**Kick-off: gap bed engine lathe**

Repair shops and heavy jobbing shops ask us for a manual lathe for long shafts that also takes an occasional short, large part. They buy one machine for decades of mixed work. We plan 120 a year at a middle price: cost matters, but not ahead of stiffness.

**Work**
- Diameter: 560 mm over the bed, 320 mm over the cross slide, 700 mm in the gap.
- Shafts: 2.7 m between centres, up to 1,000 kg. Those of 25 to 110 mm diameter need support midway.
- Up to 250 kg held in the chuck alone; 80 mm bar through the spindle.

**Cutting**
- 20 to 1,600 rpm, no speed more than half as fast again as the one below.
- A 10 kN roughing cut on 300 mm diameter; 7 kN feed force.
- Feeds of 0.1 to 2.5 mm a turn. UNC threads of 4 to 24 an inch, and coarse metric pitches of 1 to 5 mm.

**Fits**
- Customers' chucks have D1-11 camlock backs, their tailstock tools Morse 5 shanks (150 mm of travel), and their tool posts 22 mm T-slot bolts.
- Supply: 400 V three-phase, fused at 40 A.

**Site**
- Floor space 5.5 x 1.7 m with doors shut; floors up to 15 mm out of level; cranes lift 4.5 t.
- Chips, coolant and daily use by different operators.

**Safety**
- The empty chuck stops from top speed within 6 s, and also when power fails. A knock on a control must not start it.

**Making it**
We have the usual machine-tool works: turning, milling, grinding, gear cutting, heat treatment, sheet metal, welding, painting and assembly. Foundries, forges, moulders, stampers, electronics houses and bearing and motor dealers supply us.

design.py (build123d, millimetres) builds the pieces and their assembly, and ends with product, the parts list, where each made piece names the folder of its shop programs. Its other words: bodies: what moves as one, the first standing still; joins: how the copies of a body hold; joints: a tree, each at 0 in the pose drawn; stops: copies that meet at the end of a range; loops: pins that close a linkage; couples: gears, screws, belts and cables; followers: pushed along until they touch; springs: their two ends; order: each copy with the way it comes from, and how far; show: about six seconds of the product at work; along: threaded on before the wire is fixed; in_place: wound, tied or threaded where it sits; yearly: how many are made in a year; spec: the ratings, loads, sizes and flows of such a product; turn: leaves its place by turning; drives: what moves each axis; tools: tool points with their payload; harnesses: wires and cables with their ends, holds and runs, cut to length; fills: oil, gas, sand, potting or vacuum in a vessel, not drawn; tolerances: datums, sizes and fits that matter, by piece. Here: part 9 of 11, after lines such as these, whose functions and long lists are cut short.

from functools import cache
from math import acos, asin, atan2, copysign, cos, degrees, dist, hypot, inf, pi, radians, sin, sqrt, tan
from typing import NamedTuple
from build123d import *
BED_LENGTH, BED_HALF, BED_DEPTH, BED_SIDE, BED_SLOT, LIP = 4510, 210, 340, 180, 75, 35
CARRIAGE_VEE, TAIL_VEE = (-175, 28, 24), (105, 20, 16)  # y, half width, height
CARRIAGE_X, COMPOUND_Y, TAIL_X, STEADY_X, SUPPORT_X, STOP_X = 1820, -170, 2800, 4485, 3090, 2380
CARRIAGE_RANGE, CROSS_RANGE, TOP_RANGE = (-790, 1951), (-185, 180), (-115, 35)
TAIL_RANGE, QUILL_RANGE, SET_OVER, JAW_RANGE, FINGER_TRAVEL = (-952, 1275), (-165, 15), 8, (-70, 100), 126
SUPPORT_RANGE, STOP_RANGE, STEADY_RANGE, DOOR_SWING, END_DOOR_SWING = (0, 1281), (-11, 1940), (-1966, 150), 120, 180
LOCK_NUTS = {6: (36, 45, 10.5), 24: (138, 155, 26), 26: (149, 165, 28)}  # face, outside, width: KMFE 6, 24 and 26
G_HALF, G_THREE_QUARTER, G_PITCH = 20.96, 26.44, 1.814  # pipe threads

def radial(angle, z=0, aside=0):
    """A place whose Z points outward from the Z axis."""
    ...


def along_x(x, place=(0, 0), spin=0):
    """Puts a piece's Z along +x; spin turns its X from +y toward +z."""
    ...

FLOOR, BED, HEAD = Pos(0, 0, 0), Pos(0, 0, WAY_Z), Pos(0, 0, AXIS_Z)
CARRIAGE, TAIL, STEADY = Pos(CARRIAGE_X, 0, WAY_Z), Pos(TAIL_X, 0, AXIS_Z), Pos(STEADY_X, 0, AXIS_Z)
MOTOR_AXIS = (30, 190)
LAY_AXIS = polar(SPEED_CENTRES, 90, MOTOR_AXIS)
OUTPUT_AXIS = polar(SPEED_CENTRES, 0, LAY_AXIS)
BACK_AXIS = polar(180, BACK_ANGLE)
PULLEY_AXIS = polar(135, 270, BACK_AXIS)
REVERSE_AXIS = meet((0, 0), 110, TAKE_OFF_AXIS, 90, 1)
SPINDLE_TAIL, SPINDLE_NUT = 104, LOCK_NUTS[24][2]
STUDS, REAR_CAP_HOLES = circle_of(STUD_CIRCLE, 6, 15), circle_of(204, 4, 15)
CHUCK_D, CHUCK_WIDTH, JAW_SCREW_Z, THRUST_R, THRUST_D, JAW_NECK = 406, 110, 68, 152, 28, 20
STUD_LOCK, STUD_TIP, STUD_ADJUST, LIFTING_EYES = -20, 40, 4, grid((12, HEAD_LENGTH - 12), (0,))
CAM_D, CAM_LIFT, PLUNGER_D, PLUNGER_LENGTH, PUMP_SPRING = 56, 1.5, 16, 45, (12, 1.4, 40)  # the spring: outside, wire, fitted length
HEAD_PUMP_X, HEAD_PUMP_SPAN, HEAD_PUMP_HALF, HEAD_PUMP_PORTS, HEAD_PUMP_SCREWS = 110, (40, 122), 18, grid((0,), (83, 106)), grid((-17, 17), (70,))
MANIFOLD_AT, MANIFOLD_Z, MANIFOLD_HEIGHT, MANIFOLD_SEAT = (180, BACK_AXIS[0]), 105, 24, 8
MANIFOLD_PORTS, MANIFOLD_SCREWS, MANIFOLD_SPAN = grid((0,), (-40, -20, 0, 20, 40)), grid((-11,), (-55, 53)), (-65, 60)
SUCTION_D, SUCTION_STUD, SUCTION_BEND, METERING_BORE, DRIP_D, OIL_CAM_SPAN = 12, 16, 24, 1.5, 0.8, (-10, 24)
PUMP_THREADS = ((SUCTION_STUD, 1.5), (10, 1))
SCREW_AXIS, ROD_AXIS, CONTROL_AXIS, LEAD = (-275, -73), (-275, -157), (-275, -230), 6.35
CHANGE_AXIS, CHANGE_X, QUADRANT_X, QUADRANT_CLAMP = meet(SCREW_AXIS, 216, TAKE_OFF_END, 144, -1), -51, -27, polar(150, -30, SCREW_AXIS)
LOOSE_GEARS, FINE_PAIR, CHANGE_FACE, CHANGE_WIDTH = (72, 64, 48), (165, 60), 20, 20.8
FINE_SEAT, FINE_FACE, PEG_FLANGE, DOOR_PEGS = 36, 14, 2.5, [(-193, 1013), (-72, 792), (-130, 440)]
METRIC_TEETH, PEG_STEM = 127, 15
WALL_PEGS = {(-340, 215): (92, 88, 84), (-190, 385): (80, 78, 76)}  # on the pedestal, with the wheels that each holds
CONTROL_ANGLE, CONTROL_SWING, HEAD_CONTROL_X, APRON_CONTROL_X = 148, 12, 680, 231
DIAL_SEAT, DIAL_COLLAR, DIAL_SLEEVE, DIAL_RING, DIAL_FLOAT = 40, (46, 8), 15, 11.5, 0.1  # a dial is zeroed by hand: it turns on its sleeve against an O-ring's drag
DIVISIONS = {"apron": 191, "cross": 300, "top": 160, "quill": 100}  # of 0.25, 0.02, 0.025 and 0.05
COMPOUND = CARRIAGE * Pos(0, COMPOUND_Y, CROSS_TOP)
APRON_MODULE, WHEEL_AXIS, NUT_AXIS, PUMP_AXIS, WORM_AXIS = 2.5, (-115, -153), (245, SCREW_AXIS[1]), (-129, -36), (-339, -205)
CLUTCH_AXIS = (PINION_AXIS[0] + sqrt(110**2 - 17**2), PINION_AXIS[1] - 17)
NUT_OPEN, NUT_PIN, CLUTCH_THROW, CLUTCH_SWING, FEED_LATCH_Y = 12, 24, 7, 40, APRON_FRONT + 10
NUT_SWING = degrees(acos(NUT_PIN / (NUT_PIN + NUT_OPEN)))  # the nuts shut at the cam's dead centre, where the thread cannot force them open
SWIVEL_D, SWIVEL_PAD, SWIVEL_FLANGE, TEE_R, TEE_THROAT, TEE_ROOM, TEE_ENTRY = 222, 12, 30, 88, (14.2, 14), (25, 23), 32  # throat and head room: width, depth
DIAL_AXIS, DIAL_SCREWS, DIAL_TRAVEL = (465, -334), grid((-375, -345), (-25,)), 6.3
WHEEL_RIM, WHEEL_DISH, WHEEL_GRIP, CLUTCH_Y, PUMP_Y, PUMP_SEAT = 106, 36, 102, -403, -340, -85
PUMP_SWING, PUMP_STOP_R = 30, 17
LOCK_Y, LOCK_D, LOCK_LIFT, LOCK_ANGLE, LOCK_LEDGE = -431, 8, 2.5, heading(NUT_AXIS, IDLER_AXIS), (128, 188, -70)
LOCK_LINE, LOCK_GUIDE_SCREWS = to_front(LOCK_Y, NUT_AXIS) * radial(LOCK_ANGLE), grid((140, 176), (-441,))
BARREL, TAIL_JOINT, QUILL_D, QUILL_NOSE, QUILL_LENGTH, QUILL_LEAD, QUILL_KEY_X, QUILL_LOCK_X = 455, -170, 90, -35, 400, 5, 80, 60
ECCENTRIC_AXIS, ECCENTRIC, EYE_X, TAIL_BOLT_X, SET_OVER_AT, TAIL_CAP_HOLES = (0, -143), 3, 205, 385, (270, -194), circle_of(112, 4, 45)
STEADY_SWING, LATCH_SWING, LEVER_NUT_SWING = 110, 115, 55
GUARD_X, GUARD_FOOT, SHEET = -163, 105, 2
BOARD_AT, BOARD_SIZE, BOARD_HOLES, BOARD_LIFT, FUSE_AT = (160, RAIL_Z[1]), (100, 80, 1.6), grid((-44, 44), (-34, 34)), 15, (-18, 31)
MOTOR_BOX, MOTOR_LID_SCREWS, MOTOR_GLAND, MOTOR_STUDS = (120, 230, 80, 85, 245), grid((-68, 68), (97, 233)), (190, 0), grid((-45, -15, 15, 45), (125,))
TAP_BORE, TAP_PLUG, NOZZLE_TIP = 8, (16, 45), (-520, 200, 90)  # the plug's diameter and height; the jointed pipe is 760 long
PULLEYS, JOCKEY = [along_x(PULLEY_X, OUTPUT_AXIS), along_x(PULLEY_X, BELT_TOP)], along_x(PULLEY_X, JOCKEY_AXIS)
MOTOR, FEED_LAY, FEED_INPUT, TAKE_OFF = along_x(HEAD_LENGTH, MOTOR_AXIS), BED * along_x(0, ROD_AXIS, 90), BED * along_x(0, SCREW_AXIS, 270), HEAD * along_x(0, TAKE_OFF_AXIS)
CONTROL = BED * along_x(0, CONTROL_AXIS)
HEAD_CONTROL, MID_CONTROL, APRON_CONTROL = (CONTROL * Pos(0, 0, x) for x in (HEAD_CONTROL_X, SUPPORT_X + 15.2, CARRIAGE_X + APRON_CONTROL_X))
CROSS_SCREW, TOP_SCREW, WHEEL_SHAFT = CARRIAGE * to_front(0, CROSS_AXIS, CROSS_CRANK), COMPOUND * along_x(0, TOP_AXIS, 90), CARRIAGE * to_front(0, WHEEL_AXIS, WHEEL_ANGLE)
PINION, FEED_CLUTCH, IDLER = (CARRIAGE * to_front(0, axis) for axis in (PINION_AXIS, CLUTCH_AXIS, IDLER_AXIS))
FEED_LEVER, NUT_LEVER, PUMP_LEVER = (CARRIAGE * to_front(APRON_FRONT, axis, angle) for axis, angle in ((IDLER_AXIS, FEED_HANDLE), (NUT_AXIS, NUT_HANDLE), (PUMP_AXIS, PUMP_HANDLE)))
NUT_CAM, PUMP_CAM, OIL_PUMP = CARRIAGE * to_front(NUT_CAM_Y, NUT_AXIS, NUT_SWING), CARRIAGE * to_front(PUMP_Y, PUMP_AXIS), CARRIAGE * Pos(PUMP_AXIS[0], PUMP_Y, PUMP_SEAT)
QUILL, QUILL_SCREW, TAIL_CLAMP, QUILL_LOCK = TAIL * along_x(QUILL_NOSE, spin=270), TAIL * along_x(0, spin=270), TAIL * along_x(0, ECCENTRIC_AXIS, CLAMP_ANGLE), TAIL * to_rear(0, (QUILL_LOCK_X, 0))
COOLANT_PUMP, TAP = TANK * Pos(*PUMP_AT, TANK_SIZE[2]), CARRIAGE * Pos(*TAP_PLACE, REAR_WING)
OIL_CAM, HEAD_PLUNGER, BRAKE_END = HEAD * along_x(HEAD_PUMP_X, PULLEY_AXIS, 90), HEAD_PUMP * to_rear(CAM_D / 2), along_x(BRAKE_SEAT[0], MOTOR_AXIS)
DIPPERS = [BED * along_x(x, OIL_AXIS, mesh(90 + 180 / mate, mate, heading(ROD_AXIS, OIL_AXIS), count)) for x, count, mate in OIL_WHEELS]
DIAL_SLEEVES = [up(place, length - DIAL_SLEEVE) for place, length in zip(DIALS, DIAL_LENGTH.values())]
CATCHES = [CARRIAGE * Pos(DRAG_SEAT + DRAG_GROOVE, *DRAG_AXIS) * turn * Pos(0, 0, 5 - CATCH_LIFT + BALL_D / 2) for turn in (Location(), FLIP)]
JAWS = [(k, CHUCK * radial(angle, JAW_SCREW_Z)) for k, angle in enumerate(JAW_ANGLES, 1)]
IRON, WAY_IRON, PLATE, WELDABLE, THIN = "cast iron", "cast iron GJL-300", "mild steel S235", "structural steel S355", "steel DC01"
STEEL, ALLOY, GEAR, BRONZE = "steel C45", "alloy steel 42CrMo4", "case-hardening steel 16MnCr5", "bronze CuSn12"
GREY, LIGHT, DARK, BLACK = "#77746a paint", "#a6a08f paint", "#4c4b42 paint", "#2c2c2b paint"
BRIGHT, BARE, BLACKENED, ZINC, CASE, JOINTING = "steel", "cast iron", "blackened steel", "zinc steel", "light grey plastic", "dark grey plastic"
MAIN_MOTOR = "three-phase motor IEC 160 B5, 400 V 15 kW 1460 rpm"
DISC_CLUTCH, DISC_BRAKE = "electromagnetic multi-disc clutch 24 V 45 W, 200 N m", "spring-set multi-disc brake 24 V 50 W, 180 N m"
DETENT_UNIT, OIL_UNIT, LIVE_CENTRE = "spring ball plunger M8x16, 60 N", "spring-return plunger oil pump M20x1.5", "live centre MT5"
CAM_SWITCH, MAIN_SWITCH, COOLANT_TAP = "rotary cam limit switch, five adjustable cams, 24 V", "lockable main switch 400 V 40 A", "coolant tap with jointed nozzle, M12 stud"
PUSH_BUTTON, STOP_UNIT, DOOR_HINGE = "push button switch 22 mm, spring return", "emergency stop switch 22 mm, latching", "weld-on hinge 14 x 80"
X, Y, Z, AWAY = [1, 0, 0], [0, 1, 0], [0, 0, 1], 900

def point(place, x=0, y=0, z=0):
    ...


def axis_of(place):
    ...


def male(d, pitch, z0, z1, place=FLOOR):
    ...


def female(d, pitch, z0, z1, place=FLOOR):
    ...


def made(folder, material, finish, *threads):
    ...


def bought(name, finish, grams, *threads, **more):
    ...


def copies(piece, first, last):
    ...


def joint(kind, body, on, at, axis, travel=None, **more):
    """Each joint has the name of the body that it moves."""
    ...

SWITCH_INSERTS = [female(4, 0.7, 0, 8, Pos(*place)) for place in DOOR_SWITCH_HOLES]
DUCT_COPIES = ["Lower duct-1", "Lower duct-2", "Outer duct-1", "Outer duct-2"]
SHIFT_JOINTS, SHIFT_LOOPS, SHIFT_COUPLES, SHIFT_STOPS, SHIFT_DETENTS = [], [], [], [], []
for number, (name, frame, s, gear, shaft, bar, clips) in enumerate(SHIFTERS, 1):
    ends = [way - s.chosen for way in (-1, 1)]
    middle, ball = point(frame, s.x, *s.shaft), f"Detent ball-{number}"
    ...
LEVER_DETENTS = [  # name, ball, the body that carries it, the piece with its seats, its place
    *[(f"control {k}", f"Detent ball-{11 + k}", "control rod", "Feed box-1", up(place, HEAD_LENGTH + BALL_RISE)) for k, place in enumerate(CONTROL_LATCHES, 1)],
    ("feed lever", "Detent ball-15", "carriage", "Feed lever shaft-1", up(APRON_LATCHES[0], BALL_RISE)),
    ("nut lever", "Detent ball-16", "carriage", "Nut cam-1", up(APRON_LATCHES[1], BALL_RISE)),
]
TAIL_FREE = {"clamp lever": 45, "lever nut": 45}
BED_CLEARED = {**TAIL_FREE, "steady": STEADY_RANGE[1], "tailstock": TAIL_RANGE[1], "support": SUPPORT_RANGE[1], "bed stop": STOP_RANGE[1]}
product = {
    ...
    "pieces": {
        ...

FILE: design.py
        "Pulley spacer": made("pulley_spacer", STEEL, BRIGHT),
        "Pulley": made("pulley", IRON, DARK),
        "Pulley washer": made("pulley_washer", STEEL, BRIGHT),
        "Jockey plate": made("jockey_plate", WELDABLE, BRIGHT),
        "Jockey axle": made("jockey_axle", WELDABLE, BRIGHT),
        "Jockey roller": made("jockey_roller", IRON, BARE),
        "Bearing spacer": made("bearing_spacer", STEEL, BRIGHT),
        "Tensioner block": made("tensioner_block", STEEL, BRIGHT),
        "Quadrant": made("quadrant", PLATE, DARK),
        "Change pinion": made("change_pinion", STEEL, BRIGHT),
        "Change wheel": made("change_wheel", STEEL, BRIGHT),
        "Change idler": made("change_idler", STEEL, BRIGHT),
        "Idler sleeve": made("idler_sleeve", STEEL, BRIGHT),
        "Guard post": made("guard_post", STEEL, BRIGHT, male(10, 1.5, -15, 0)),
        "End guard": made("end_guard", THIN, GREY),
        "Guard side": made("guard_side", THIN, GREY),
        "Guard back": made("guard_back", THIN, GREY),
        "End door": made("end_door", THIN, GREY),
        "Button station": made("button_station", "aluminium A356", GREY),
        "Conduit": made("conduit", PLATE, GREY),
        "Cabinet shell": made("cabinet_shell", THIN, GREY),
        "Cabinet floor": made("cabinet_floor", THIN, GREY),
        "Cabinet roof": made("cabinet_roof", THIN, GREY),
        "Plate spacer": made("plate_spacer", STEEL, BRIGHT),
        "Mounting plate": made("mounting_plate", PLATE, ZINC),
        "Cabinet door": made("cabinet_door", THIN, GREY),
        "Coolant tank": made("coolant_tank", THIN, DARK),
        "Tank end": made("tank_end", THIN, DARK),
        "Tank weir": made("tank_weir", THIN, DARK),
        "Tank strainer": made("tank_strainer", THIN, ZINC),
        "Interlock guide": made("interlock_guide", STEEL, BRIGHT),
        "Interlock pin": made("interlock_pin", STEEL, BRIGHT),
        "Sump pipe": made("sump_pipe", "copper", "copper"),
        "Way pipe": made("way_pipe", "copper", "copper"),
        "Rectifier board": made("rectifier_board", "FR4", "green plastic"),
        "Tie bridge": made("tie_bridge", PLATE, GREY),
        "Cable bar": made("cable_bar", PLATE, ZINC),
        "Chuck body": made("chuck_body", STEEL, BARE, *[female(24, 1.5, 10 + STUD_ADJUST, STUD_TIP + STUD_ADJUST, Pos(*place)) for place in STUDS]),
        "Camlock stud": made("camlock_stud", ALLOY, BRIGHT, male(24, 1.5, 9, STUD_TIP)),
        "Jaw screw": made("jaw_screw", GEAR, BRIGHT, male(32, 6, 72, THRUST_R - 8), male(32, 6, THRUST_R + 8, 198)),
        "Thrust pin": made("thrust_pin", STEEL, BRIGHT),
        "Chuck jaw": made("chuck_jaw", GEAR, BARE, female(32, 6, 75, 205, radial(0, JAW_SCREW_Z - CHUCK_WIDTH))),
        "Lock cam": made("lock_cam", GEAR, BRIGHT),
        "Gearbox gasket": made("gearbox_gasket", "card", JOINTING),
        "Lid gasket": made("lid_gasket", "card", JOINTING),
        "Feed gasket": made("feed_gasket", "card", JOINTING),
        "Oil cam": made("oil_cam", GEAR, BRIGHT),
        "Head pump": made("head_pump", IRON, BARE, *[female(d, pitch, HEAD_PUMP_HALF - 9, HEAD_PUMP_HALF, Pos(*place)) for place, (d, pitch) in zip(HEAD_PUMP_PORTS, PUMP_THREADS)]),
        "Head plunger": made("head_plunger", GEAR, BRIGHT),
        "Plunger spring": made("plunger_spring", "spring steel", BRIGHT),
        "Manifold": made("manifold", "brass C360", "brass", *[female(10, 1, MANIFOLD_HEIGHT - 9, MANIFOLD_HEIGHT, Pos(*place)) for place in MANIFOLD_PORTS]),
        "Suction pipe": made("suction_pipe", "copper", "copper"),
        "Delivery pipe": made("delivery_pipe", "copper", "copper"),
        "Sight pipe": made("sight_pipe", "copper", "copper"),
        "Pulley pipe": made("pulley_pipe", "copper", "copper"),
        "Rear pipe": made("rear_pipe", "copper", "copper"),
        "Front pipe": made("front_pipe", "copper", "copper"),
        "Front panel": made("front_panel", "aluminium 5052-H32", LIGHT),
        "Change wheel 72": made("change_wheel_72", STEEL, BRIGHT),
        "Change wheel 64": made("change_wheel_64", STEEL, BRIGHT),
        "Change wheel 48": made("change_wheel_48", STEEL, BRIGHT),
        "Compound pinion": made("compound_pinion", STEEL, BRIGHT),
        "Compound wheel": made("compound_wheel", STEEL, BRIGHT),
        "Change collar": made("change_collar", STEEL, BRIGHT),
        "Wheel peg": made("wheel_peg", STEEL, BRIGHT, male(12, 1.75, -PEG_FLANGE - PEG_STEM, -PEG_FLANGE)),
        **{f"Change wheel {count}": made(f"change_wheel_{count}", STEEL, BRIGHT) for counts in WALL_PEGS.values() for count in counts},
        "Metric wheel 127": made("metric_wheel_127", STEEL, BRIGHT),
        "Ball knob 32": bought("steel ball knob DIN 319 32 M8", "chrome", 125, female(8, 1.25, 0, 15)),
        "Ball knob 50": bought("ball knob DIN 319 E 50 M12, with a steel bush", "black plastic", 90, female(12, 1.75, 0, 21)),
        "Board pillar": bought("hexagon stand-off M4x15, male and female", "brass", 5, male(4, 0.7, -BOARD_LIFT - 6, -BOARD_LIFT), female(4, 0.7, -9, 0)),
        "Brake body": bought(DISC_BRAKE, BLACKENED, 4800),
        "Brake hub": bought(DISC_BRAKE, BRIGHT, 600),
        "Bush 20x24x20": bought("oil-filled sintered bronze bush ISO 2795 20x24x20", "bronze", 19),
        "Button body": bought(PUSH_BUTTON, "chrome", 45, male(22, 1, -14, 0)),
        "Button cap": bought(PUSH_BUTTON, "black plastic", 5),
        "Button screw M4x8": {"bought": "ISO7380 M4x8"},
        "Cap screw M10x30": {"bought": "ISO4762 M10x30"},
        "Cap screw M10x55": {"bought": "ISO4762 M10x55"},
        "Cap screw M12x80": {"bought": "ISO4762 M12x80"},
        "Cap screw M16x60": {"bought": "ISO4762 M16x60"},
        "Cap screw M20x80": {"bought": "ISO4762 M20x80"},
        "Cap screw M6x16": {"bought": "ISO4762 M6x16"},
        "Cap screw M6x45": {"bought": "ISO4762 M6x45"},
        "Cap screw M8x120": {"bought": "ISO4762 M8x120"},
        "Cap screw M8x16": {"bought": "ISO4762 M8x16"},
        "Cap screw M8x25": {"bought": "ISO4762 M8x25"},
        "Clutch brush": bought("two-pole telescopic brush M20x1.5 for a slip ring clutch, 24 V 4 A, M12 socket", "brass", 280, male(20, 1.5, -8, 0)),
        "Clutch drum": bought(DISC_CLUTCH, BRIGHT, 3500, female(8, 1.25, 17.5, 35, radial(90, -30))),
        "Clutch rotor": bought(DISC_CLUTCH, BLACKENED, 7500),
        "Control breaker": bought("two-pole miniature circuit breaker 400 V 6 A", CASE, 240),
        "Control switch": bought(CAM_SWITCH, "black plastic", 160),
        "Control switch rotor": bought(CAM_SWITCH, "black plastic", 30),
        "Coolant pump": bought("immersion coolant pump 400 V 120 W, 25 l/min", DARK, 6000),
        "Coolant tap": bought(COOLANT_TAP, "black plastic", 490, male(12, 1.75, -16, 0)),
        "Tap plug": bought(COOLANT_TAP, "black plastic", 30),
        "Delivery valve": bought("non-return valve M10x1 with union for 6 mm pipe", "brass", 28, male(10, 1, -7, 0)),
        "Detent ball": bought(DETENT_UNIT, BRIGHT, 0.5),
        "Detent body": bought(DETENT_UNIT, BLACKENED, 4, male(8, 1.25, 0, 16)),
        "Din rail": bought("top hat rail 35 x 7.5, 450 long", ZINC, 160),
        "Door magnet": bought("coded magnet for a guard door", "red plastic", 25, *SWITCH_INSERTS),
        "Door screw": bought("slotted door screw M8x26", ZINC, 28, male(8, 1.25, -26, -10)),
        "Door seal": bought("self-adhesive closed-cell NBR foam strip 10 x 6", "black rubber", 20, material="foam"),
        "Door switch": bought("coded magnetic safety switch 24 V, two contacts", "red plastic", 25, *SWITCH_INSERTS),
        "Dowel 10x24": {"bought": "ISO2338 10x24"},
        "Dowel 12x60": {"bought": "ISO2338 12x60"},
        "Dowel 6x36": bought("hardened dowel pin DIN 6325 6x36", BRIGHT, 8),
        "Duct lid": bought("lid of wiring duct 46, 452 long", CASE, 50),
        "E-clip 12": {"bought": "DIN6799 12"},
        "Earth stud": bought("weld-on earth stud M6x16 with flange", "copper", 6, male(6, 1, 3, 16)),
        "Gland M20": bought("cable gland M20x1.5, for cables of 5 to 13", CASE, 12, male(20, 1.5, -8, 0)),
        "Gland M40": bought("cable gland M40x1.5", CASE, 60, male(40, 1.5, -8, 0)),
        "Gland nut M20": bought("lock nut for cable gland M20x1.5", CASE, 2, female(20, 1.5, -SHEET - 5, -SHEET)),
        "Gland nut M40": bought("lock nut for cable gland M40x1.5", CASE, 6, female(40, 1.5, -SHEET - 5, -SHEET)),
        "Grommet": bought("rubber grommet for a 32 hole in 2 mm sheet, bore 25", "black rubber", 6, material="rubber NBR"),
        "Hex bolt M12x40": {"bought": "ISO4017 M12x40"},
        "Hex bolt M16x40": {"bought": "ISO4017 M16x40"},
        "Hex bolt M16x80": {"bought": "ISO4017 M16x80"},
        "Hinge pin half": bought(DOOR_HINGE, GREY, 62, material=PLATE),
        "Hinge socket half": bought(DOOR_HINGE, GREY, 40, material=PLATE),
        "Inner ring 22207": bought("spherical roller bearing 22207", BRIGHT, 140),
        "Inner ring 32024": bought("taper roller bearing 32024", BRIGHT, 1100),
        "Inner ring 32028": bought("taper roller bearing 32028", BRIGHT, 1750),
        "Inner ring 6004": {"bought": "BEARING 6004"},
        "Inner ring 6024": {"bought": "BEARING 6024"},
        "Inner ring 6207": {"bought": "BEARING 6207"},
        "Isolator body": bought(MAIN_SWITCH, CASE, 260, male(22, 1, -SHEET, 8)),
        "Isolator knob": bought(MAIN_SWITCH, "red plastic", 20),
        "Key 10x8x36": bought("parallel key DIN 6885 A 10x8x36", BRIGHT, 22),
        "Key 32x18x180": bought("parallel key DIN 6885 A 32x18x180", BRIGHT, 783),
        "Key 6x6x18": bought("parallel key DIN 6885 A 6x6x18", BRIGHT, 5),
        "Key 8x7x22": bought("parallel key DIN 6885 A 8x7x22", BRIGHT, 9),
        "Live centre body": bought(LIVE_CENTRE, BRIGHT, 2900),
        "Live centre point": bought(LIVE_CENTRE, BRIGHT, 500),
        "Lock nut KMFE24": bought("lock nut KMFE 24 with locking screw", BLACKENED, 1400, female(120, 2, 0, SPINDLE_NUT)),
        "Lock nut KMFE26": bought("lock nut KMFE 26 with locking screw", BLACKENED, 1650, female(130, 2, 0, LOCK_NUTS[26][2])),
        "Lock nut KMFE6": bought("lock nut KMFE 6 with locking screw", BLACKENED, 60, female(30, 1.5, 0, LOCK_NUTS[6][2])),
        "Lock washer M12": bought("lock washer DIN 127 B12", BLACKENED, 4),
        "Lower duct": bought("slotted wiring duct 46 x 80, 452 long, lower", CASE, 220),
        "Main contactor": bought("contactor 15 kW AC-3, coil 24 V", CASE, 420),
        "Motor breaker": bought("motor protection breaker 27 to 32 A", CASE, 380),
        "Motor case": bought(MAIN_MOTOR, DARK, 113000, female(40, 1.5, -8, 0, Pos(*MOTOR_GLAND, MOTOR_BOX[4])), *[female(6, 1, -14, 0, along_x(MOTOR_BOX[1], place)) for place in MOTOR_LID_SCREWS]),
        "Motor lid": bought("terminal box lid of the IEC 160 motor", DARK, 350),
        "Motor shaft": bought(MAIN_MOTOR, BRIGHT, 5000),
        "Neck seal": bought("self-adhesive NBR strip 4 x 6", "black rubber", 50, material="rubber NBR"),
        "Needle bearing": bought("needle roller bearing RNA 4910, 58x72x22", BRIGHT, 180),
        "Nut M12": {"bought": "ISO4032 M12"},
        "Nut M20": {"bought": "ISO4032 M20"},
        "Nut M6": {"bought": "ISO4032 M6"},
        "O-ring 16x2": {"bought": "ORING 16x2"},
        "O-ring 28x2": {"bought": "ORING 28x2"},
        "O-ring 36x2": {"bought": "ORING 36x2"},
        "Oil plug": bought("screw plug DIN 908 G1/2 with sealing ring", BLACKENED, 45, male(G_HALF, G_PITCH, -12, 0)),
        "Oil pump body": bought(OIL_UNIT, "brass", 90, male(20, 1.5, -40, 0)),
        "Oil pump plunger": bought(OIL_UNIT, BRIGHT, 22),
        "Oiler": bought("ball oiler DIN 3410 F6", "brass", 1),
        "Outer duct": bought("slotted wiring duct 46 x 80, 452 long, outer", CASE, 220),
        "Outer ring 22207": bought("spherical roller bearing 22207", BRIGHT, 300),
        "Outer ring 32024": bought("taper roller bearing 32024", BRIGHT, 2200),
        "Outer ring 32028": bought("taper roller bearing 32028", BRIGHT, 3500),
        "Outer ring 6004": {"bought": "BEARING 6004"},
        "Outer ring 6024": {"bought": "BEARING 6024"},
        "Outer ring 6207": {"bought": "BEARING 6207"},
        "Pilot lamp": bought("pilot lamp 22 mm, 24 V", "white plastic", 25, male(22, 1, -14, 0)),
        "Pipe union": bought("straight union M10x1 for 6 mm pipe", "brass", 16, male(10, 1, -7, 0)),
        "Pump breaker": bought("motor protection breaker 0.35 to 0.5 A", CASE, 280),
        "Ring nut": bought("ring nut M22x1 for panel devices", "black plastic", 3, female(22, 1, 0, 6)),
        "Safety relay": bought("safety relay 24 V", "yellow plastic", 190),
        "Arming relay": bought("off-delay timing relay 24 V, set to 2 s", CASE, 110),
        "Sealing cap 52x8": bought("sealing end cap 52x8, rubber-covered", "black rubber", 18, material="rubber NBR"),
        "Set screw M10x16": {"bought": "ISO4026 M10x16"},
        "Set screw M16x60": {"bought": "ISO4026 M16x60"},
        "Set screw M6x12": {"bought": "ISO4026 M6x12"},
        "Set screw M8x12": {"bought": "ISO4026 M8x12"},
        "Set screw M8x30": {"bought": "ISO4026 M8x30"},
        "Shaft seal 20x30x7": bought("radial shaft seal 20x30x7", "black rubber", 15, material="rubber NBR"),
        "Shaft seal 35x52x8": bought("radial shaft seal 35x52x8", "black rubber", 15, material="rubber NBR"),
        "Shaft seal 45x62x8": bought("radial shaft seal 45x62x8", "black rubber", 15, material="rubber NBR"),
        "Sight glass": bought("oil sight glass G3/4", "aluminium", 25, male(G_THREE_QUARTER, G_PITCH, -9, 0)),
        "Small contactor": bought("contactor 3 kW AC-3, coil 24 V", CASE, 230),
        "Small thrust bearing": bought("thrust ball bearing 51104", BRIGHT, 38),
        "Stop body": bought(STOP_UNIT, "chrome", 55, male(22, 1, -14, 0)),
        "Stop mushroom": bought(STOP_UNIT, "red plastic", 15),
        "Strainer": bought("suction strainer, 150 micron, with union for 12 mm pipe", ZINC, 110),
        "Suction valve": bought("non-return valve M16x1.5 with union for 12 mm pipe", "brass", 60, male(SUCTION_STUD, 1.5, -7, 0)),
        "Swing bolt": bought("swing bolt DIN 444 M12x80", BLACKENED, 85, male(12, 1.75, 35, 78)),
        "Terminal row": bought("row of 52 rail terminals, 10 mm2; the earth terminals bear on the rail", CASE, 750),
        "Thin nut M24": {"bought": "ISO4035 M24"},
        "Tee bolt M12x50": bought("T-slot bolt DIN 787 M12x14x50", BLACKENED, 70, male(12, 1.75, 15, 50)),
        "Tee bolt M12x100": bought("T-slot bolt DIN 787 M12x14x100", BLACKENED, 110, male(12, 1.75, 35, 100)),
        "Thrust bearing": bought("thrust ball bearing 51106", BRIGHT, 63),
        "Transformer": bought("control transformer 400 V to 24 V and 28 V, 400 VA", "dark grey paint", 6500),
        "V belt": bought("V-belt XPB 2240", "black rubber", 400, material="rubber"),
        "Weld nut": bought("flanged weld nut ISO 21670 M8", BRIGHT, 16, female(8, 1.25, 0, 10), material=PLATE),
    },
    "bodies": {
        "frame": ["Bed-1"],
        "coarse lever": ["Coarse crank-1", "Coarse hub-1", "Coarse tube-1", "Dowel 10x24-13", "Set screw M8x12-5", "Short handle-1", "O-ring 28x2-1"],
        "clutch shaft": ["Brake hub-1", "Clutch drum-1", "Clutch rotor-1", "Clutch shaft-1", "Inner ring 6207-1", "Inner ring 6207-4", *copies("Key 10x8x36", 1, 3), "Motor shaft-1", "Pulley washer-4", "Lock washer M12-6", "Hex bolt M12x40-6", "Set screw M8x12-1"],
        "lay shaft": ["Inner ring 6207-2", "Inner ring 6207-5", "Lay gear 21-1", "Lay gear 35-1", "Lay gear 45-1", "Lay gear 50-1", "Lay gear 50-2", "Lay gear 55-1", "Lay shaft-1", *copies("Lay spacer", 1, 4)],
        "output shaft": ["Hex bolt M12x40-3", "Inner ring 6207-3", "Inner ring 22207-1", "Output shaft-1", "Pulley-1", "Pulley spacer-1", "Pulley washer-1", "Lock washer M12-3"],
        "coarse fork": ["Coarse fork-1", "Detent body-1"],
        "coarse detent": ["Detent ball-1"],
        "fine lever": ["Small spacer-3", "Dowel 10x24-14", "Dowel 6x36-1", "Long crank-1", "Speed hub-1", "Speed lever-1", "Speed lever shaft-1", "O-ring 16x2-1"],
        "fine cluster": ["Fine cluster-1"],
        "fine fork": ["Detent body-2", "Fine fork-1"],
        "fine detent": ["Detent ball-2"],
        "coarse cluster": ["Coarse cluster-1"],
        "reverse cluster": ["Reverse gear-1"],
        "reverse fork": ["Detent body-3", "Reverse fork-1"],
        "reverse detent": ["Detent ball-3"],
        "take-off shaft": ["Cap screw M8x16-13", *copies("Change collar", 1, 3), "Change pinion-1", "End washer-1", "Take off shaft-1"],
        "reverse idler": ["Reverse idler-1", *copies("Outer ring 6004", 7, 8)],
        "reverse lever": ["Crank washer-1", "Dowel 10x24-15", "Dowel 6x36-2", "Lever hub-2", "Long handle-2", "Reverse lever shaft-1", "Middle crank-4", "O-ring 16x2-4"],
        "pulley shaft": ["Hex bolt M12x40-4", "Inner ring 6207-6", "Inner ring 22207-2", "Inner ring 6207-8", "Pulley-2", "Pulley shaft-1", "Pulley shaft gear-1", "Pulley spacer-2", "Pulley washer-2", "Lock washer M12-4", "Oil cam-1", "Set screw M8x12-3", "Bearing spacer-2", "Pulley spacer-3"],
        "back shaft": ["Back shaft-1", "Middle sleeve-1", "Set screw M6x12-11", "Inner ring 6207-7", "Inner ring 22207-3"],
        "spindle": ["Bull gear-1", *copies("Camlock stud", 1, 6), "Chuck body-1", "High gear-1", "Inner ring 32024-1", "Inner ring 32028-1", "Inner ring 6024-1", "Key 32x18x180-1", *copies("Lock cam", 1, 6), "Lock nut KMFE24-1", "Lock nut KMFE26-1", *copies("Set screw M6x12", 1, 6), "Set screw M8x12-2", "Spindle-1", "Spindle feed gear-1", *copies("Thrust pin", 1, 4), *copies("Cap screw M8x16", 7, 12)],
        "first cluster": ["First cluster-1"],
        "first fork": ["Detent body-4", "First fork-1"],
        "first lever": ["Crank washer-2", "Dowel 10x24-16", "Dowel 6x36-3", "First lever shaft-1", "Middle crank-1", "Range hub-1", "Short handle-2", "O-ring 16x2-2"],
        "second cluster": ["Second cluster-1"],
        "second fork": ["Detent body-5", "Second fork-1"],
        "second lever": ["Crank washer-3", "Dowel 10x24-17", "Dowel 6x36-4", "Lever hub-1", "Long crank-2", "Long handle-1", "Second lever shaft-1", "O-ring 16x2-3"],
        "first detent": ["Detent ball-4"],
        "second detent": ["Detent ball-5"],
        "head plunger": ["Head plunger-1"],
        "feed input": ["Cap screw M8x16-14", "Change wheel-1", "End washer-2", "Feed input shaft-1", "Inner ring 6004-1", "Inner ring 6004-5"],
        "feed lay": ["Feed gear 28-1", "Feed gear 36-1", "Feed gear 42-1", "Feed gear 42-2", "Feed gear 48-1", "Feed gear 56-1", "Feed lay shaft-1", *copies("Feed spacer", 1, 5), "Inner ring 6004-2", "Inner ring 6004-6"],
        "feed output": ["Feed output shaft-1", "Inner ring 6004-3"],
        "oil wheel 1": ["Oil wheel 36-1"],
        "oil wheel 2": ["Oil wheel 36-2"],
        "oil wheel 3": ["Oil wheel 28-1"],
        "feed rod": ["Feed rod-1", "Feed rod coupling-1", "Feed rod gear-1", "Inner ring 6004-4", *copies("Detent body", 9, 11), *copies("Detent ball", 9, 11), "O-ring 36x2-2"],
        "doubler cluster": ["Doubler cluster-1"],
        "doubler fork": ["Detent body-6", "Doubler fork-1"],
        "pitch cluster": ["Pitch cluster-1"],
        "pitch fork": ["Detent body-7", "Pitch fork-1"],
        "outlet cluster": ["Slip gear-1"],
        "outlet fork": ["Detent body-8", "Outlet fork-1"],
        "doubler detent": ["Detent ball-6"],
        "pitch detent": ["Detent ball-7"],
        "outlet detent": ["Detent ball-8"],
        "leadscrew": ["Leadscrew-1", "Leadscrew coupling-1", "Lock nut KMFE6-1", "Shear pin-1", "Thrust bearing-1", "Thrust bearing-2", "O-ring 36x2-1"],
        "doubler lever": ["Selector shaft-1", "Dowel 10x24-18", "Dowel 6x36-5", "Lever hub-3", "Middle crank-2", "Short handle-3", "O-ring 16x2-5"],
        "pitch lever": ["Dowel 10x24-19", "Dowel 6x36-6", "Dowel 6x36-8", "Middle crank-3", "Pitch knob-1", "Pitch knob shaft-1", "O-ring 16x2-6"],
        "outlet lever": ["Dowel 10x24-20", "Dowel 6x36-7", "Lever hub-4", "Selector shaft-2", "Middle crank-5", "Short handle-4", "O-ring 16x2-7"],
        "carriage": ["Apron-1", "Coupling bush-3", "Oiler-15", *copies("Detent body", 17, 18), *copies("Apron bush", 1, 3), "Control rod tube-1", *copies("Cap screw M6x16", 35, 42), *copies("Cap screw M10x30", 13, 16), *copies("Cap screw M10x30", 4, 7), *copies("Cap screw M10x30", 17, 18), "Cap screw M10x30-10", "Cap screw M10x30-11", *copies("Cap screw M8x16", 15, 17), *copies("Cap screw M8x25", 57, 59), "Carriage clamp-1", "Clutch axle-1", "Coolant tap-1", "Cross bracket-1", "Dowel 6x36-12", "Flat wiper-1", "Flat wiper-2", "Front keep plate-1", "Hex bolt M16x80-1", *copies("Oil plug", 7, 11), "Oil pump body-1", "Rear keep plate-1", "Saddle-1", "Shield arm-1", "Shield arm-2", "Sight glass-5", "Splash shield-1", "Thread dial housing-1", "Vee wiper-1", "Vee wiper-2", "Detent body-15", "Detent body-16", "Wheel carrier-1", "Worm axle-1", *copies("Cap screw M12x80", 5, 8), *copies("Oiler", 1, 4), "Interlock guide-1", "Cap screw M6x45-3", "Cap screw M6x45-4", "Sump pipe-1", "Way pipe-1", "Set screw M8x12-10"],
        "cross slide": ["Cap screw M10x30-8", "Cap screw M10x30-9", "Cross gib-1", "Cross nut-1", "Cross slide-1", *copies("Set screw M8x30", 1, 4), *copies("Oiler", 5, 8)],
        "cross screw": ["Cap screw M8x16-19", "Cross crank-1", "Dial sleeve-2", "Small thrust bearing-2", "Crank washer-6", "Cross screw-1", "End washer-4", "Grip-2", "Key 6x6x18-2", "Set screw M6x12-8", "O-ring 36x2-4", "Thrust bearing-3"],
        "sleeve gear": ["Key 8x7x22-1", "Sleeve gear-1"],
        "worm": ["Worm-1", *copies("Bush 20x24x20", 2, 3)],
        "wormwheel": ["Clutch sleeve shaft-1", "Key 8x7x22-2", "Wormwheel-1"],
        "feed clutch": ["Feed clutch-1"],
        "long feed pinion": ["Long feed pinion-1"],
        "cross feed gear": ["Cross feed gear-1"],
        "rack pinion": ["Pinion collar-1", "Rack gear-1", "Rack pinion-1", "Set screw M8x12-14"],
        "cross idler": ["Cross idler-1"],
        "clutch fork": ["Clutch fork-1"],
        "feed lever": ["Apron handle-1", "Dowel 6x36-9", "E-clip 12-19", "Feed lever shaft-1", "Lever hub-5"],
        "lower nut": ["Half nut-1", "Dowel 10x24-23"],
        "upper nut": ["Half nut-2", "Dowel 10x24-22"],
        "nut lever": ["Dowel 6x36-10", "Lever hub-6", "Nut cam-1", "Crank washer-4", "Nut handle-1", "Nut lever shaft-1"],
        "pump plunger": ["Oil pump plunger-1"],
        "pump lever": ["Apron handle-2", "Dowel 6x36-11", "Pump eccentric-1", "Lever hub-7", "Nut lever shaft-2"],
        "handwheel": ["Dial sleeve-1", "Cap screw M8x16-18", "End washer-3", "Grip-1", "Handwheel-1", "Handwheel shaft-1", "Key 6x6x18-1", "Set screw M6x12-7", "O-ring 36x2-3"],
        "control rod": ["Ball knob 32-1", "Control handle-1", "Control rod-1", "Control switch rotor-1", "Head control hub-1", "Set screw M8x12-6", *copies("Detent body", 12, 14)],
        **{f"{name} detent": [ball] for name, ball, *_ in LEVER_DETENTS},
        "apron lever": ["Apron control handle-1", "Apron control hub-1", "Ball knob 32-3", "Set screw M8x12-7"],
        "support": ["Drag rod-1", "Rod support-1"],
        "upper catch": ["Detent ball-17"],
        "lower catch": ["Detent ball-18"],
        "support lever": ["Ball knob 32-2", "Control collar-1", "Control handle-2", "Set screw M8x12-9", "Set screw M8x12-8", "Support control hub-1"],
        "thread dial": ["Thread dial-1", "Thread dial wheel-1"],
        "interlock": ["Interlock pin-1"],
        **{f"{name} dial": [f"{name.capitalize()} dial-1"] for name in DIVISIONS},
        "bed stop": ["Bed stop-1", "Bed stop jaw-1", "Cap screw M10x55-1", "Cap screw M10x55-2"],
        "swivel": ["Cap screw M10x30-12", "Swivel-1", "Top nut-1", *copies("Tee bolt M12x50", 1, 4), *copies("Nut M12", 6, 9)],
        "top slide": ["Cap screw M6x16-43", "Cap screw M6x16-44", *copies("Set screw M8x12", 11, 13), "Top end plate-1", "Top gib-1", "Top slide-1", "Oiler-9"],
        "top screw": ["Dowel 6x36-13", "Set screw M6x12-9", "O-ring 36x2-5", "Small grip-1", "Small grip-2", "Small thrust bearing-1", "Top crank-1", "Dial sleeve-3", "Top screw-1"],
        "tail body": [*copies("Cap screw M8x25", 63, 66), "Set screw M10x16-1", "Set screw M8x30-5", "Tailstock body-1", "Tailstock cap-1", "Oiler-10", "Oiler-11", *copies("Hex bolt M16x40", 5, 6)],
        "tail clamp": ["Clamp plate-1", "Eye bolt-1", *copies("Nut M20", 1, 2)],
        "clamp lever": ["Ball knob 50-1", "Clamp eccentric-1", "Clamp handle-1"],
        "quill": [*copies("Cap screw M8x25", 60, 62), "Live centre body-1", "Quill-1", "Quill nut-1"],
        "quill screw": ["Cap screw M8x16-20", "End washer-5", "Grip-3", "Handwheel-2", "Key 6x6x18-3", "Dial sleeve-4", "Small thrust bearing-3", "Quill screw-1", "Set screw M6x12-10", "O-ring 36x2-6", "Thrust bearing-4"],
        "quill lock": ["Quill lock screw-1", "Short handle-5"],
        "centre": ["Live centre point-1"],
        "tailstock": ["Set screw M8x30-6", "Tailstock base-1"],
        "lever nut": ["Lever nut-1", "Lever nut handle-1"],
        "front set screw": ["Set screw M16x60-1"],
        "rear set screw": ["Set screw M16x60-2"],
        "rear clamp": ["Clamp plate-2", "Clamp stud-1", *copies("Nut M20", 3, 4)],
        "steady": ["Clamp plate-3", "Dowel 12x60-4", "Dowel 12x60-3", *copies("Nut M20", 5, 7), "Set screw M10x16-3", "Set screw M10x16-4", "Steady base-1", "Clamp stud-2", "Crank washer-5"],
        "steady top": ["Set screw M10x16-2", "Steady top-1"],
        "swing bolt": ["Swing bolt-1"],
        "latch nut": ["Knurled nut-1"],
        "finger 1": ["Finger tip-1", "Steady finger-1"],
        "finger 2": ["Finger tip-2", "Steady finger-2"],
        "finger 3": ["Finger tip-3", "Steady finger-3"],
        "jockey": ["Jockey roller-1", "Outer ring 6207-9", "Outer ring 6207-10"],
        "change idler": ["Change idler-1", "Bush 20x24x20-1"],
        "end door": ["Button screw M4x8-3", "Button screw M4x8-4", "Door magnet-1", "End door-1", "Hinge socket half-1", "Hinge socket half-2", *copies("Wheel peg", 1, 3), *copies("Nut M12", 3, 5),
                     *[f"Change wheel {count}-1" for count in LOOSE_GEARS], "Compound pinion-1", "Compound wheel-1", *copies("End washer", 6, 8), *copies("Cap screw M8x16", 27, 29),
                     "Compound pinion-2", "Metric wheel 127-1", *copies("Bush 20x24x20", 4, 7)],
        "end door screw": ["Door screw-1"],
        "button 1": ["Button cap-1"],
        "button 2": ["Button cap-2"],
        "button 3": ["Button cap-3"],
        "button 4": ["Button cap-4"],
        "button 5": ["Button cap-5"],
        "stop button": ["Stop mushroom-1"],
        "isolator": ["Isolator knob-1"],
        "coolant tap": ["Tap plug-1"],
        "cabinet door": ["Cabinet door-1", "Hinge socket half-3", "Hinge socket half-4", "Earth stud-2", "Nut M6-6"],
        "cabinet door screw": ["Door screw-2"],
        "jaw screw 1": ["Jaw screw-1"],
        "jaw screw 2": ["Jaw screw-2"],
        "jaw screw 3": ["Jaw screw-3"],
        "jaw screw 4": ["Jaw screw-4"],
        "jaw 1": ["Chuck jaw-1"],
        "jaw 2": ["Chuck jaw-2"],
        "jaw 3": ["Chuck jaw-3"],
        "jaw 4": ["Chuck jaw-4"],
    },
    "joins": [
        # set screws, plungers, handles and the screws inside the gearboxes are set with thread locker, which is not listed
        ["Dowel 10x24-13", "Coarse crank-1", "press"],
        ["Inner ring 6207-1", "Clutch shaft-1", "press"], ["Inner ring 6207-2", "Lay shaft-1", "press"], ["Inner ring 6207-3", "Output shaft-1", "press"],
        ["Speed rail-1", "Head pedestal-1", "press"],
        ["Dowel 6x36-14", "Speed rail-1", "press"], ["Dowel 6x36-15", "Speed rail-1", "press"],
        ["Dowel 10x24-14", "Long crank-1", "press"],
        ["Dowel 6x36-1", "Long crank-1", "press"],
        ["Speed rail-2", "Head pedestal-1", "press"],
        ["Dowel 6x36-16", "Speed rail-2", "press"], ["Dowel 6x36-17", "Speed rail-2", "press"],
        ["Inner ring 6207-4", "Clutch shaft-1", "press"], ["Inner ring 6207-5", "Lay shaft-1", "press"], ["Inner ring 22207-1", "Output shaft-1", "press"],
        ["Shaft seal 35x52x8-1", "Brake flange-1", "press"],
        ["Shaft seal 45x62x8-1", "Bearing housing-1", "press"],
        ["Clutch drum-1", "Clutch shaft-1", "press"],
        ["Clutch rotor-1", "Motor shaft-1", "press"],
        ["Supply box end-1", "Supply box-1", "weld"],
        ["Supply box end-2", "Supply box-1", "weld"],
        ["Box spacer-1", "Supply box-1", "weld"], ["Box spacer-2", "Supply box-1", "weld"], ["Box spacer-3", "Supply box-1", "weld"], ["Box spacer-4", "Supply box-1", "weld"],
        ["Pan end-1", "Chip pan-1", "weld"], ["Tail chip pan-1", "Chip pan-1", "weld"], ["Pan end-2", "Tail chip pan-1", "weld"],
        *[[f"Pan collar-{k}", f"{host}-1", "weld"] for k, host in enumerate(2 * ["Chip pan"] + 4 * ["Tail chip pan"], 1)],
        *[[f"Pan collar-{2 * k - 1}", f"Pan collar-{2 * k}", "weld"] for k in (1, 2, 3)],
        *[[f"Neck seal-{k}", f"Pan collar-{2 * k}", "glue"] for k in (1, 2, 3)],
        ["Dowel 12x60-1", "Bed-1", "press"], ["Dowel 12x60-2", "Bed-1", "press"],
        *[[f"Dowel 10x24-{k}", f"{host}-1", "press"] for k, host in enumerate(2 * ["Head pedestal"] + 2 * ["Gap block"] + 6 * ["Bed"], 1)],
        ["Take off bush-1", "Headstock-1", "press"],
        ["Reverse rail-1", "Headstock-1", "press"],
        ["E-clip 12-1", "Reverse rail-1", "snap"], ["E-clip 12-2", "Reverse rail-1", "snap"],
        ["Take off bush-2", "Headstock-1", "press"], ["Shaft seal 20x30x7-4", "Headstock-1", "press"],
        ["Idler axle-1", "Headstock-1", "press"],
        ["Outer ring 6004-7", "Reverse idler-1", "press"], ["Outer ring 6004-8", "Reverse idler-1", "press"],
        ["Dowel 10x24-15", "Middle crank-4", "press"],
        ["Dowel 6x36-2", "Middle crank-4", "press"],
        ["Inner ring 6207-6", "Pulley shaft-1", "press"], ["Inner ring 6207-7", "Back shaft-1", "press"],
        ["Inner ring 22207-2", "Pulley shaft-1", "press"],
        ["Outer ring 6024-1", "Headstock-1", "press"],
        ["Inner ring 6024-1", "Spindle-1", "press"],
        ["Dowel 10x24-16", "Middle crank-1", "press"],
        ["Dowel 10x24-17", "Long crank-2", "press"],
        ["Dowel 6x36-3", "Middle crank-1", "press"],
        ["Dowel 6x36-4", "Long crank-2", "press"],
        ["Range rail-1", "Headstock-1", "press"],
        ["Needle bearing-1", "Headstock-1", "press"],
        ["E-clip 12-3", "Range rail-1", "snap"], ["E-clip 12-4", "Range rail-1", "snap"],
        ["E-clip 12-5", "Range rail-1", "snap"], ["E-clip 12-6", "Range rail-1", "snap"],
        ["Inner ring 6207-8", "Pulley shaft-1", "press"], ["Inner ring 22207-3", "Back shaft-1", "press"],
        ["Outer ring 32028-1", "Headstock-1", "press"],
        ["Inner ring 32028-1", "Spindle-1", "press"],
        ["Outer ring 32024-1", "Headstock-1", "press"],
        ["Inner ring 32024-1", "Spindle-1", "press"],
        ["Shaft seal 45x62x8-2", "Bearing housing-2", "press"],
        ["Speed plate-1", "Front panel-1", "glue"],
        ["Rating plate-1", "Front panel-1", "glue"],
        ["Inner ring 6004-1", "Feed input shaft-1", "press"], ["Inner ring 6004-2", "Feed lay shaft-1", "press"],
        ["Outer ring 6004-3", "Feed box-1", "press"], ["Outer ring 6004-4", "Feed box-1", "press"],
        ["Inner ring 6004-3", "Feed output shaft-1", "press"], ["Inner ring 6004-4", "Feed rod coupling-1", "press"],
        ["Oil wheel axle-1", "Feed box-1", "press"],
        *[[clip, "Oil wheel axle-1", "snap"] for clip in copies("E-clip 12", 13, 18)],
        ["Feed rail-1", "Feed box-1", "press"],
        ["E-clip 12-7", "Feed rail-1", "snap"], ["E-clip 12-8", "Feed rail-1", "snap"],
        ["E-clip 12-9", "Feed rail-1", "snap"], ["E-clip 12-10", "Feed rail-1", "snap"],
        ["E-clip 12-11", "Feed rail-1", "snap"], ["E-clip 12-12", "Feed rail-1", "snap"],
        ["Inner ring 6004-5", "Feed input shaft-1", "press"], ["Inner ring 6004-6", "Feed lay shaft-1", "press"],
        ["Shaft seal 20x30x7-1", "Quadrant cap-1", "press"],
        ["Coupling bush-1", "Feed box-1", "press"], ["Coupling bush-2", "Feed box-1", "press"],
        ["Dowel 6x36-5", "Middle crank-2", "press"], ["Dowel 6x36-6", "Middle crank-3", "press"], ["Dowel 6x36-7", "Middle crank-5", "press"],
        ["Dowel 10x24-18", "Middle crank-2", "press"], ["Dowel 10x24-19", "Middle crank-3", "press"], ["Dowel 10x24-20", "Middle crank-5", "press"],
        ["Dowel 6x36-8", "Pitch knob-1", "press"],
        ["Feed plate-1", "Feed cover-1", "glue"],
        ["Apron bush-1", "Apron-1", "press"],
        ["Key 8x7x22-1", "Sleeve gear-1", "glue"],  # retaining compound keeps it from drifting in its keyway
        ["Worm axle-1", "Apron-1", "press"],
        ["Coupling bush-3", "Apron-1", "press"],
        ["Dowel 10x24-24", "Bed-1", "press"],
        ["Clutch axle-1", "Apron-1", "press"],
        ["Dowel 6x36-9", "Feed lever shaft-1", "press"],
        ["E-clip 12-19", "Feed lever shaft-1", "snap"],
        ["Dowel 10x24-22", "Half nut-2", "press"], ["Dowel 10x24-23", "Half nut-1", "press"],
        ["Dowel 6x36-10", "Nut cam-1", "press"],
        ["Dowel 6x36-11", "Pump eccentric-1", "press"],
        ["Dowel 6x36-12", "Apron-1", "press"],
        ["Apron bush-2", "Apron-1", "press"],
        ["Apron bush-3", "Apron-1", "press"],
        ["Control rod tube-1", "Apron-1", "glue"],  # set in retaining compound, which also seals it
        ["Shear pin-1", "Leadscrew coupling-1", "press"],
        ["Dowel 10x24-21", "Feed box-1", "press"],
        ["Control handle-1", "Head control hub-1", "press"], ["Control handle-2", "Support control hub-1", "press"], ["Apron control handle-1", "Apron control hub-1", "press"],
        ["Thread dial wheel-1", "Thread dial-1", "press"],
        ["Sump pipe-1", "Oil pump body-1", "crimp"], ["Way pipe-1", "Oil pump body-1", "crimp"],  # cutting rings in the pump's ports
        ["Dowel 6x36-13", "Top crank-1", "press"],
        ["Small grip-1", "Top crank-1", "press"], ["Small grip-2", "Top crank-1", "press"],
        ["Shield arm-1", "Splash shield-1", "weld"], ["Shield arm-2", "Splash shield-1", "weld"],
        ["Live centre body-1", "Quill-1", "press"],  # a self-holding Morse taper, pushed in by hand
        ["Lever nut handle-1", "Lever nut-1", "press"],
        ["Dowel 12x60-3", "Steady base-1", "press"],
        ["Dowel 12x60-4", "Steady base-1", "press"],
        *[[f"Oiler-{k}", f"{host}-1", "press"] for k, host in enumerate(4 * ["Saddle"] + 4 * ["Cross slide"] + ["Top slide"] + 2 * ["Tailstock body"] + 3 * ["End bracket"] + ["Apron"], 1)],
        ["Finger tip-1", "Steady finger-1", "press"], ["Finger tip-2", "Steady finger-2", "press"], ["Finger tip-3", "Steady finger-3", "press"],
        ["Jockey axle-1", "Jockey plate-1", "weld"],
        ["Outer ring 6207-9", "Jockey roller-1", "press"],
        ["Inner ring 6207-9", "Jockey axle-1", "press"],
        ["Outer ring 6207-10", "Jockey roller-1", "press"],
        ["Inner ring 6207-10", "Jockey axle-1", "press"],
        ["Guard side-1", "End guard-1", "weld"],
        ["Grommet-1", "Guard back-1", "snap"],
        ["Weld nut-1", "Guard side-1", "weld"],
        ["Hinge pin half-1", "Guard side-1", "weld"], ["Hinge pin half-2", "Guard side-1", "weld"],
        ["Hinge socket half-1", "End door-1", "weld"], ["Hinge socket half-2", "End door-1", "weld"],
        ["Compound wheel-1", "Compound pinion-1", "press"],
        ["Metric wheel 127-1", "Compound pinion-2", "press"],
        *[[f"Bush 20x24x20-{k}", host, "press"] for k, host in enumerate(["Change idler-1"] + 2 * ["Worm-1"] + 2 * ["Compound pinion-1"] + 2 * ["Compound pinion-2"], 1)],
        ["Conduit-1", "Button station-1", "glue"],
        ["Cabinet floor-1", "Cabinet shell-1", "weld"],
        ["Cabinet roof-1", "Cabinet shell-1", "weld"],
        ["Weld nut-2", "Cabinet shell-1", "weld"],
        ["Door seal-1", "Cabinet shell-1", "glue"],
        ["Terminal row-1", "Din rail-1", "snap"],
        ["Main contactor-1", "Din rail-2", "snap"], ["Main contactor-2", "Din rail-2", "snap"],
        ["Small contactor-1", "Din rail-2", "snap"], ["Small contactor-2", "Din rail-2", "snap"],
        ["Safety relay-1", "Din rail-2", "snap"],
        ["Motor breaker-1", "Din rail-3", "snap"],
        ["Pump breaker-1", "Din rail-3", "snap"], ["Arming relay-1", "Din rail-3", "snap"],
        ["Control breaker-1", "Din rail-3", "snap"], ["Control breaker-2", "Din rail-3", "snap"],
        *[[f"Duct lid-{k}", duct, "snap"] for k, duct in enumerate(DUCT_COPIES, 1)],
        ["Earth stud-1", "Cabinet floor-1", "weld"], ["Earth stud-2", "Cabinet door-1", "weld"], *[[stud, "Supply box end-1", "weld"] for stud in copies("Earth stud", 3, 7)],
        *[[f"Tie bridge-{k}", f"{host}-1", "weld"] for k, host in enumerate(5 * ["Gearbox cover"] + 6 * ["Chip pan"] + 3 * ["Tail chip pan"], 1)],
        ["Hinge pin half-3", "Cabinet shell-1", "weld"], ["Hinge pin half-4", "Cabinet shell-1", "weld"],
        ["Hinge socket half-3", "Cabinet door-1", "weld"], ["Hinge socket half-4", "Cabinet door-1", "weld"],
        ["Tank end-1", "Coolant tank-1", "weld"], ["Tank end-2", "Coolant tank-1", "weld"],
        ["Tank weir-1", "Coolant tank-1", "weld"], ["Tank strainer-1", "Coolant tank-1", "rests"],
        ["Thrust pin-1", "Chuck body-1", "press"], ["Thrust pin-2", "Chuck body-1", "press"], ["Thrust pin-3", "Chuck body-1", "press"], ["Thrust pin-4", "Chuck body-1", "press"],
        ["Dowel 10x24-11", "Bed-1", "press"], ["Dowel 10x24-12", "Bed-1", "press"],
        ["Shaft seal 35x52x8-2", "Head pedestal-1", "press"], ["Sealing cap 52x8-1", "Head pedestal-1", "press"], ["Sealing cap 52x8-2", "Head pedestal-1", "press"],
        ["Shaft seal 20x30x7-2", "Feed box-1", "press"], ["Shaft seal 20x30x7-3", "Feed box-1", "press"],
        # each of these pipes is gripped by a cutting ring under the union's nut
        ["Suction pipe-1", "Suction valve-1", "crimp"], ["Strainer-1", "Suction pipe-1", "crimp"],
        ["Delivery pipe-1", "Delivery valve-1", "crimp"], ["Delivery pipe-1", "Pipe union-5", "crimp"],
        ["Sight pipe-1", "Pipe union-1", "crimp"], ["Rear pipe-1", "Pipe union-2", "crimp"], ["Front pipe-1", "Pipe union-3", "crimp"], ["Pulley pipe-1", "Pipe union-4", "crimp"],
    ],
    "joints": [
        joint("hinge", "spindle", "frame", point(HEAD, 615), X),
        joint("hinge", "back shaft", "frame", point(HEAD, 622, *BACK_AXIS), X),
        joint("hinge", "pulley shaft", "frame", point(HEAD, 622, *PULLEY_AXIS), X),
        joint("slide", "head plunger", "frame", point(HEAD_PLUNGER, z=30), Y, (-CAM_LIFT - 1, CAM_LIFT + 1)),
        joint("hinge", "output shaft", "frame", [16, *OUTPUT_AXIS], X),
        joint("hinge", "jockey", "frame", point(JOCKEY, z=8), X),
        joint("hinge", "lay shaft", "frame", [16, *LAY_AXIS], X),
        joint("hinge", "clutch shaft", "frame", [16, *MOTOR_AXIS], X),
        # a jaw grips as far as 35 out, with half of its tongue in the body; beyond that it is only wound out to be reversed
        *[joint("slide", f"jaw {k}", "spindle", point(place, -25, 0, 140), axis_of(place), JAW_RANGE, comes_out=True, after={f"jaw {k % 4 + 1}": JAW_RANGE[0]}) for k, place in JAWS],
        *[joint("hinge", f"jaw screw {k}", "spindle", point(place, z=120), axis_of(place)) for k, place in JAWS],
        # feed train
        joint("hinge", "take-off shaft", "frame", point(TAKE_OFF, z=14), X),
        joint("hinge", "reverse idler", "frame", point(HEAD, 100, *REVERSE_AXIS), X),
        joint("hinge", "change idler", "frame", point(BED, CHANGE_X + 10, *CHANGE_AXIS), X),
        joint("hinge", "feed input", "frame", point(FEED_INPUT, z=14), X),
        joint("hinge", "feed lay", "frame", point(FEED_LAY, z=14), X),
        joint("hinge", "feed output", "frame", point(FEED_INPUT, z=232), X),
        joint("hinge", "feed rod", "frame", point(FEED_LAY, z=622), X),
        *[joint("hinge", f"oil wheel {k}", "frame", point(place), X) for k, place in enumerate(DIPPERS, 1)],
        joint("hinge", "leadscrew", "frame", point(FEED_INPUT, z=622), X),
        joint("hinge", "control rod", "frame", point(CONTROL, z=622), X, (-CONTROL_SWING, CONTROL_SWING), holds_by=["Detent ball-12", "Feed box-1"]),
        *SHIFT_JOINTS,

        # carriage
        joint("slide", "carriage", "frame", point(CARRIAGE, 0, CARRIAGE_VEE[0], 12), X, CARRIAGE_RANGE, after=BED_CLEARED),
        joint("slide", "cross slide", "carriage", point(CARRIAGE, z=90), Y, CROSS_RANGE),
        joint("hinge", "swivel", "cross slide", point(COMPOUND, z=SWIVEL_PAD), Z, holds_by=["Tee bolt M12x50-1", "Cross slide-1"]),
        joint("slide", "top slide", "swivel", point(COMPOUND, z=84), X, TOP_RANGE),
        joint("hinge", "top screw", "top slide", point(TOP_SCREW, z=276), X),
        joint("hinge", "cross screw", "carriage", point(CROSS_SCREW, z=488), Y),
        joint("hinge", "cross idler", "carriage", point(IDLER, z=350), Y),
        joint("hinge", "cross feed gear", "carriage", point(FEED_CLUTCH, z=366), Y),
        joint("hinge", "rack pinion", "carriage", point(PINION, z=312), Y),
        joint("hinge", "handwheel", "carriage", point(WHEEL_SHAFT, z=470), Y),
        joint("hinge", "long feed pinion", "carriage", point(FEED_CLUTCH, z=438), Y),
        joint("hinge", "sleeve gear", "carriage", point(CARRIAGE, 157, *ROD_AXIS), X),
        joint("hinge", "worm", "carriage", point(CARRIAGE, CLUTCH_AXIS[0], *WORM_AXIS), X),
        joint("hinge", "wormwheel", "carriage", point(FEED_CLUTCH, z=380), Y),
        joint("hinge", "feed lever", "carriage", point(FEED_LEVER, z=-10), Y, (-CLUTCH_SWING, CLUTCH_SWING), holds_by=["Detent ball-15", "Feed lever shaft-1"]),
        joint("slide", "clutch fork", "carriage", point(IDLER, z=-CLUTCH_Y), Y),
        joint("slide", "feed clutch", "wormwheel", point(FEED_CLUTCH, z=-CLUTCH_Y), Y),
        joint("hinge", "nut lever", "carriage", point(NUT_LEVER, z=-10), Y, (0, NUT_SWING), holds_by=["Detent ball-16", "Nut cam-1"]),
        *[joint("slide", f"{name} detent", body, point(place), axis_of(place), (0, 1.2)) for name, _, body, _, place in LEVER_DETENTS],
        joint("slide", "interlock", "carriage", point(CARRIAGE * LOCK_LINE, z=90), axis_of(LOCK_LINE), (0, LOCK_LIFT + 0.2)),
        joint("slide", "upper nut", "carriage", point(CARRIAGE, NUT_AXIS[0], SCREW_AXIS[0], SCREW_AXIS[1] + 30), Z),
        joint("slide", "lower nut", "carriage", point(CARRIAGE, NUT_AXIS[0], SCREW_AXIS[0], SCREW_AXIS[1] - 30), Z),
        joint("hinge", "pump lever", "carriage", point(PUMP_LEVER, z=-10), Y, (-PUMP_SWING, 0), holds_by="hand"),
        joint("slide", "pump plunger", "carriage", point(OIL_PUMP), Z, (-2.5, 0)),
        joint("hinge", "coolant tap", "carriage", point(TAP, z=TAP_PLUG[1]), X, (0, 90), holds_by=["Coolant tap-1", "Tap plug-1"]),
        joint("hinge", "thread dial", "carriage", point(CARRIAGE, *DIAL_AXIS), Z),
        joint("hinge", "apron lever", "carriage", point(APRON_CONTROL, z=39), X),
        joint("slide", "support", "frame", point(BED, SUPPORT_X, *ROD_AXIS), X, SUPPORT_RANGE),
        joint("hinge", "support lever", "support", point(CONTROL, z=SUPPORT_X), X),
        *[joint("slide", name, "carriage", point(place), axis_of(place), (0, 1.5)) for name, place in zip(("upper catch", "lower catch"), CATCHES)],
        joint("slide", "bed stop", "frame", point(BED, STOP_X, -BED_HALF, -15), X, STOP_RANGE, after={"support": SUPPORT_RANGE[1]}, holds_by=["Bed stop jaw-1", "Bed-1"]),
        # tailstock and steady
        joint("slide", "tailstock", "frame", point(BED, TAIL_X + 260, TAIL_VEE[0], 8), X, TAIL_RANGE, after={**TAIL_FREE, "steady": STEADY_RANGE[1]}, comes_out=True, holds_by=["Clamp plate-1", "Bed-1"]),
        joint("slide", "tail body", "tailstock", point(TAIL, SET_OVER_AT[0], 0, SET_OVER_AT[1]), Y, (-SET_OVER, SET_OVER), after={"clamp lever": 45, "front set screw": 180 * SET_OVER, "rear set screw": 180 * SET_OVER}),
        *[joint("screw", f"{side} set screw", "tailstock", point(TAIL, SET_OVER_AT[0], 60 * way, SET_OVER_AT[1]), [0, way, 0], (0, 180 * SET_OVER), pitch=2) for side, way in (("front", -1), ("rear", 1))],
        joint("hinge", "clamp lever", "tail body", point(TAIL_CLAMP, z=300), X, (0, 45), holds_by=["Clamp eccentric-1", "Eye bolt-1"]),
        joint("slide", "tail clamp", "tail body", point(TAIL, EYE_X, *ECCENTRIC_AXIS), Z),
        joint("hinge", "lever nut", "tailstock", point(TAIL, TAIL_BOLT_X, 0, -253), Z, (0, LEVER_NUT_SWING), holds_by=["Lever nut-1", "Tailstock base-1"]),
        joint("slide", "rear clamp", "tailstock", point(TAIL, TAIL_BOLT_X, 0, -285), Z),
        joint("slide", "quill", "tail body", point(TAIL, 100), X, QUILL_RANGE, after={"quill lock": 60}),
        joint("hinge", "quill screw", "tail body", point(TAIL, BARREL), X),
        joint("screw", "quill lock", "tail body", point(QUILL_LOCK, z=70), Y, (0, 60), pitch=2),
        joint("hinge", "centre", "quill", point(QUILL, z=-45), X),
        *[joint("hinge", f"{name} dial", shaft, point(place, z=DIAL_RING), axis_of(place), holds_by=[ring, f"{name.capitalize()} dial-1"])
          for name, shaft, place, ring in zip(DIVISIONS, ("handwheel", "cross screw", "top screw", "quill screw"), DIAL_SLEEVES, copies("O-ring 36x2", 3, 6))],
        joint("slide", "steady", "frame", point(BED, STEADY_X - 40, TAIL_VEE[0], 8), X, STEADY_RANGE, after={**TAIL_FREE, "tailstock": TAIL_RANGE[0]}, comes_out=True, holds_by=["Clamp plate-3", "Bed-1"]),
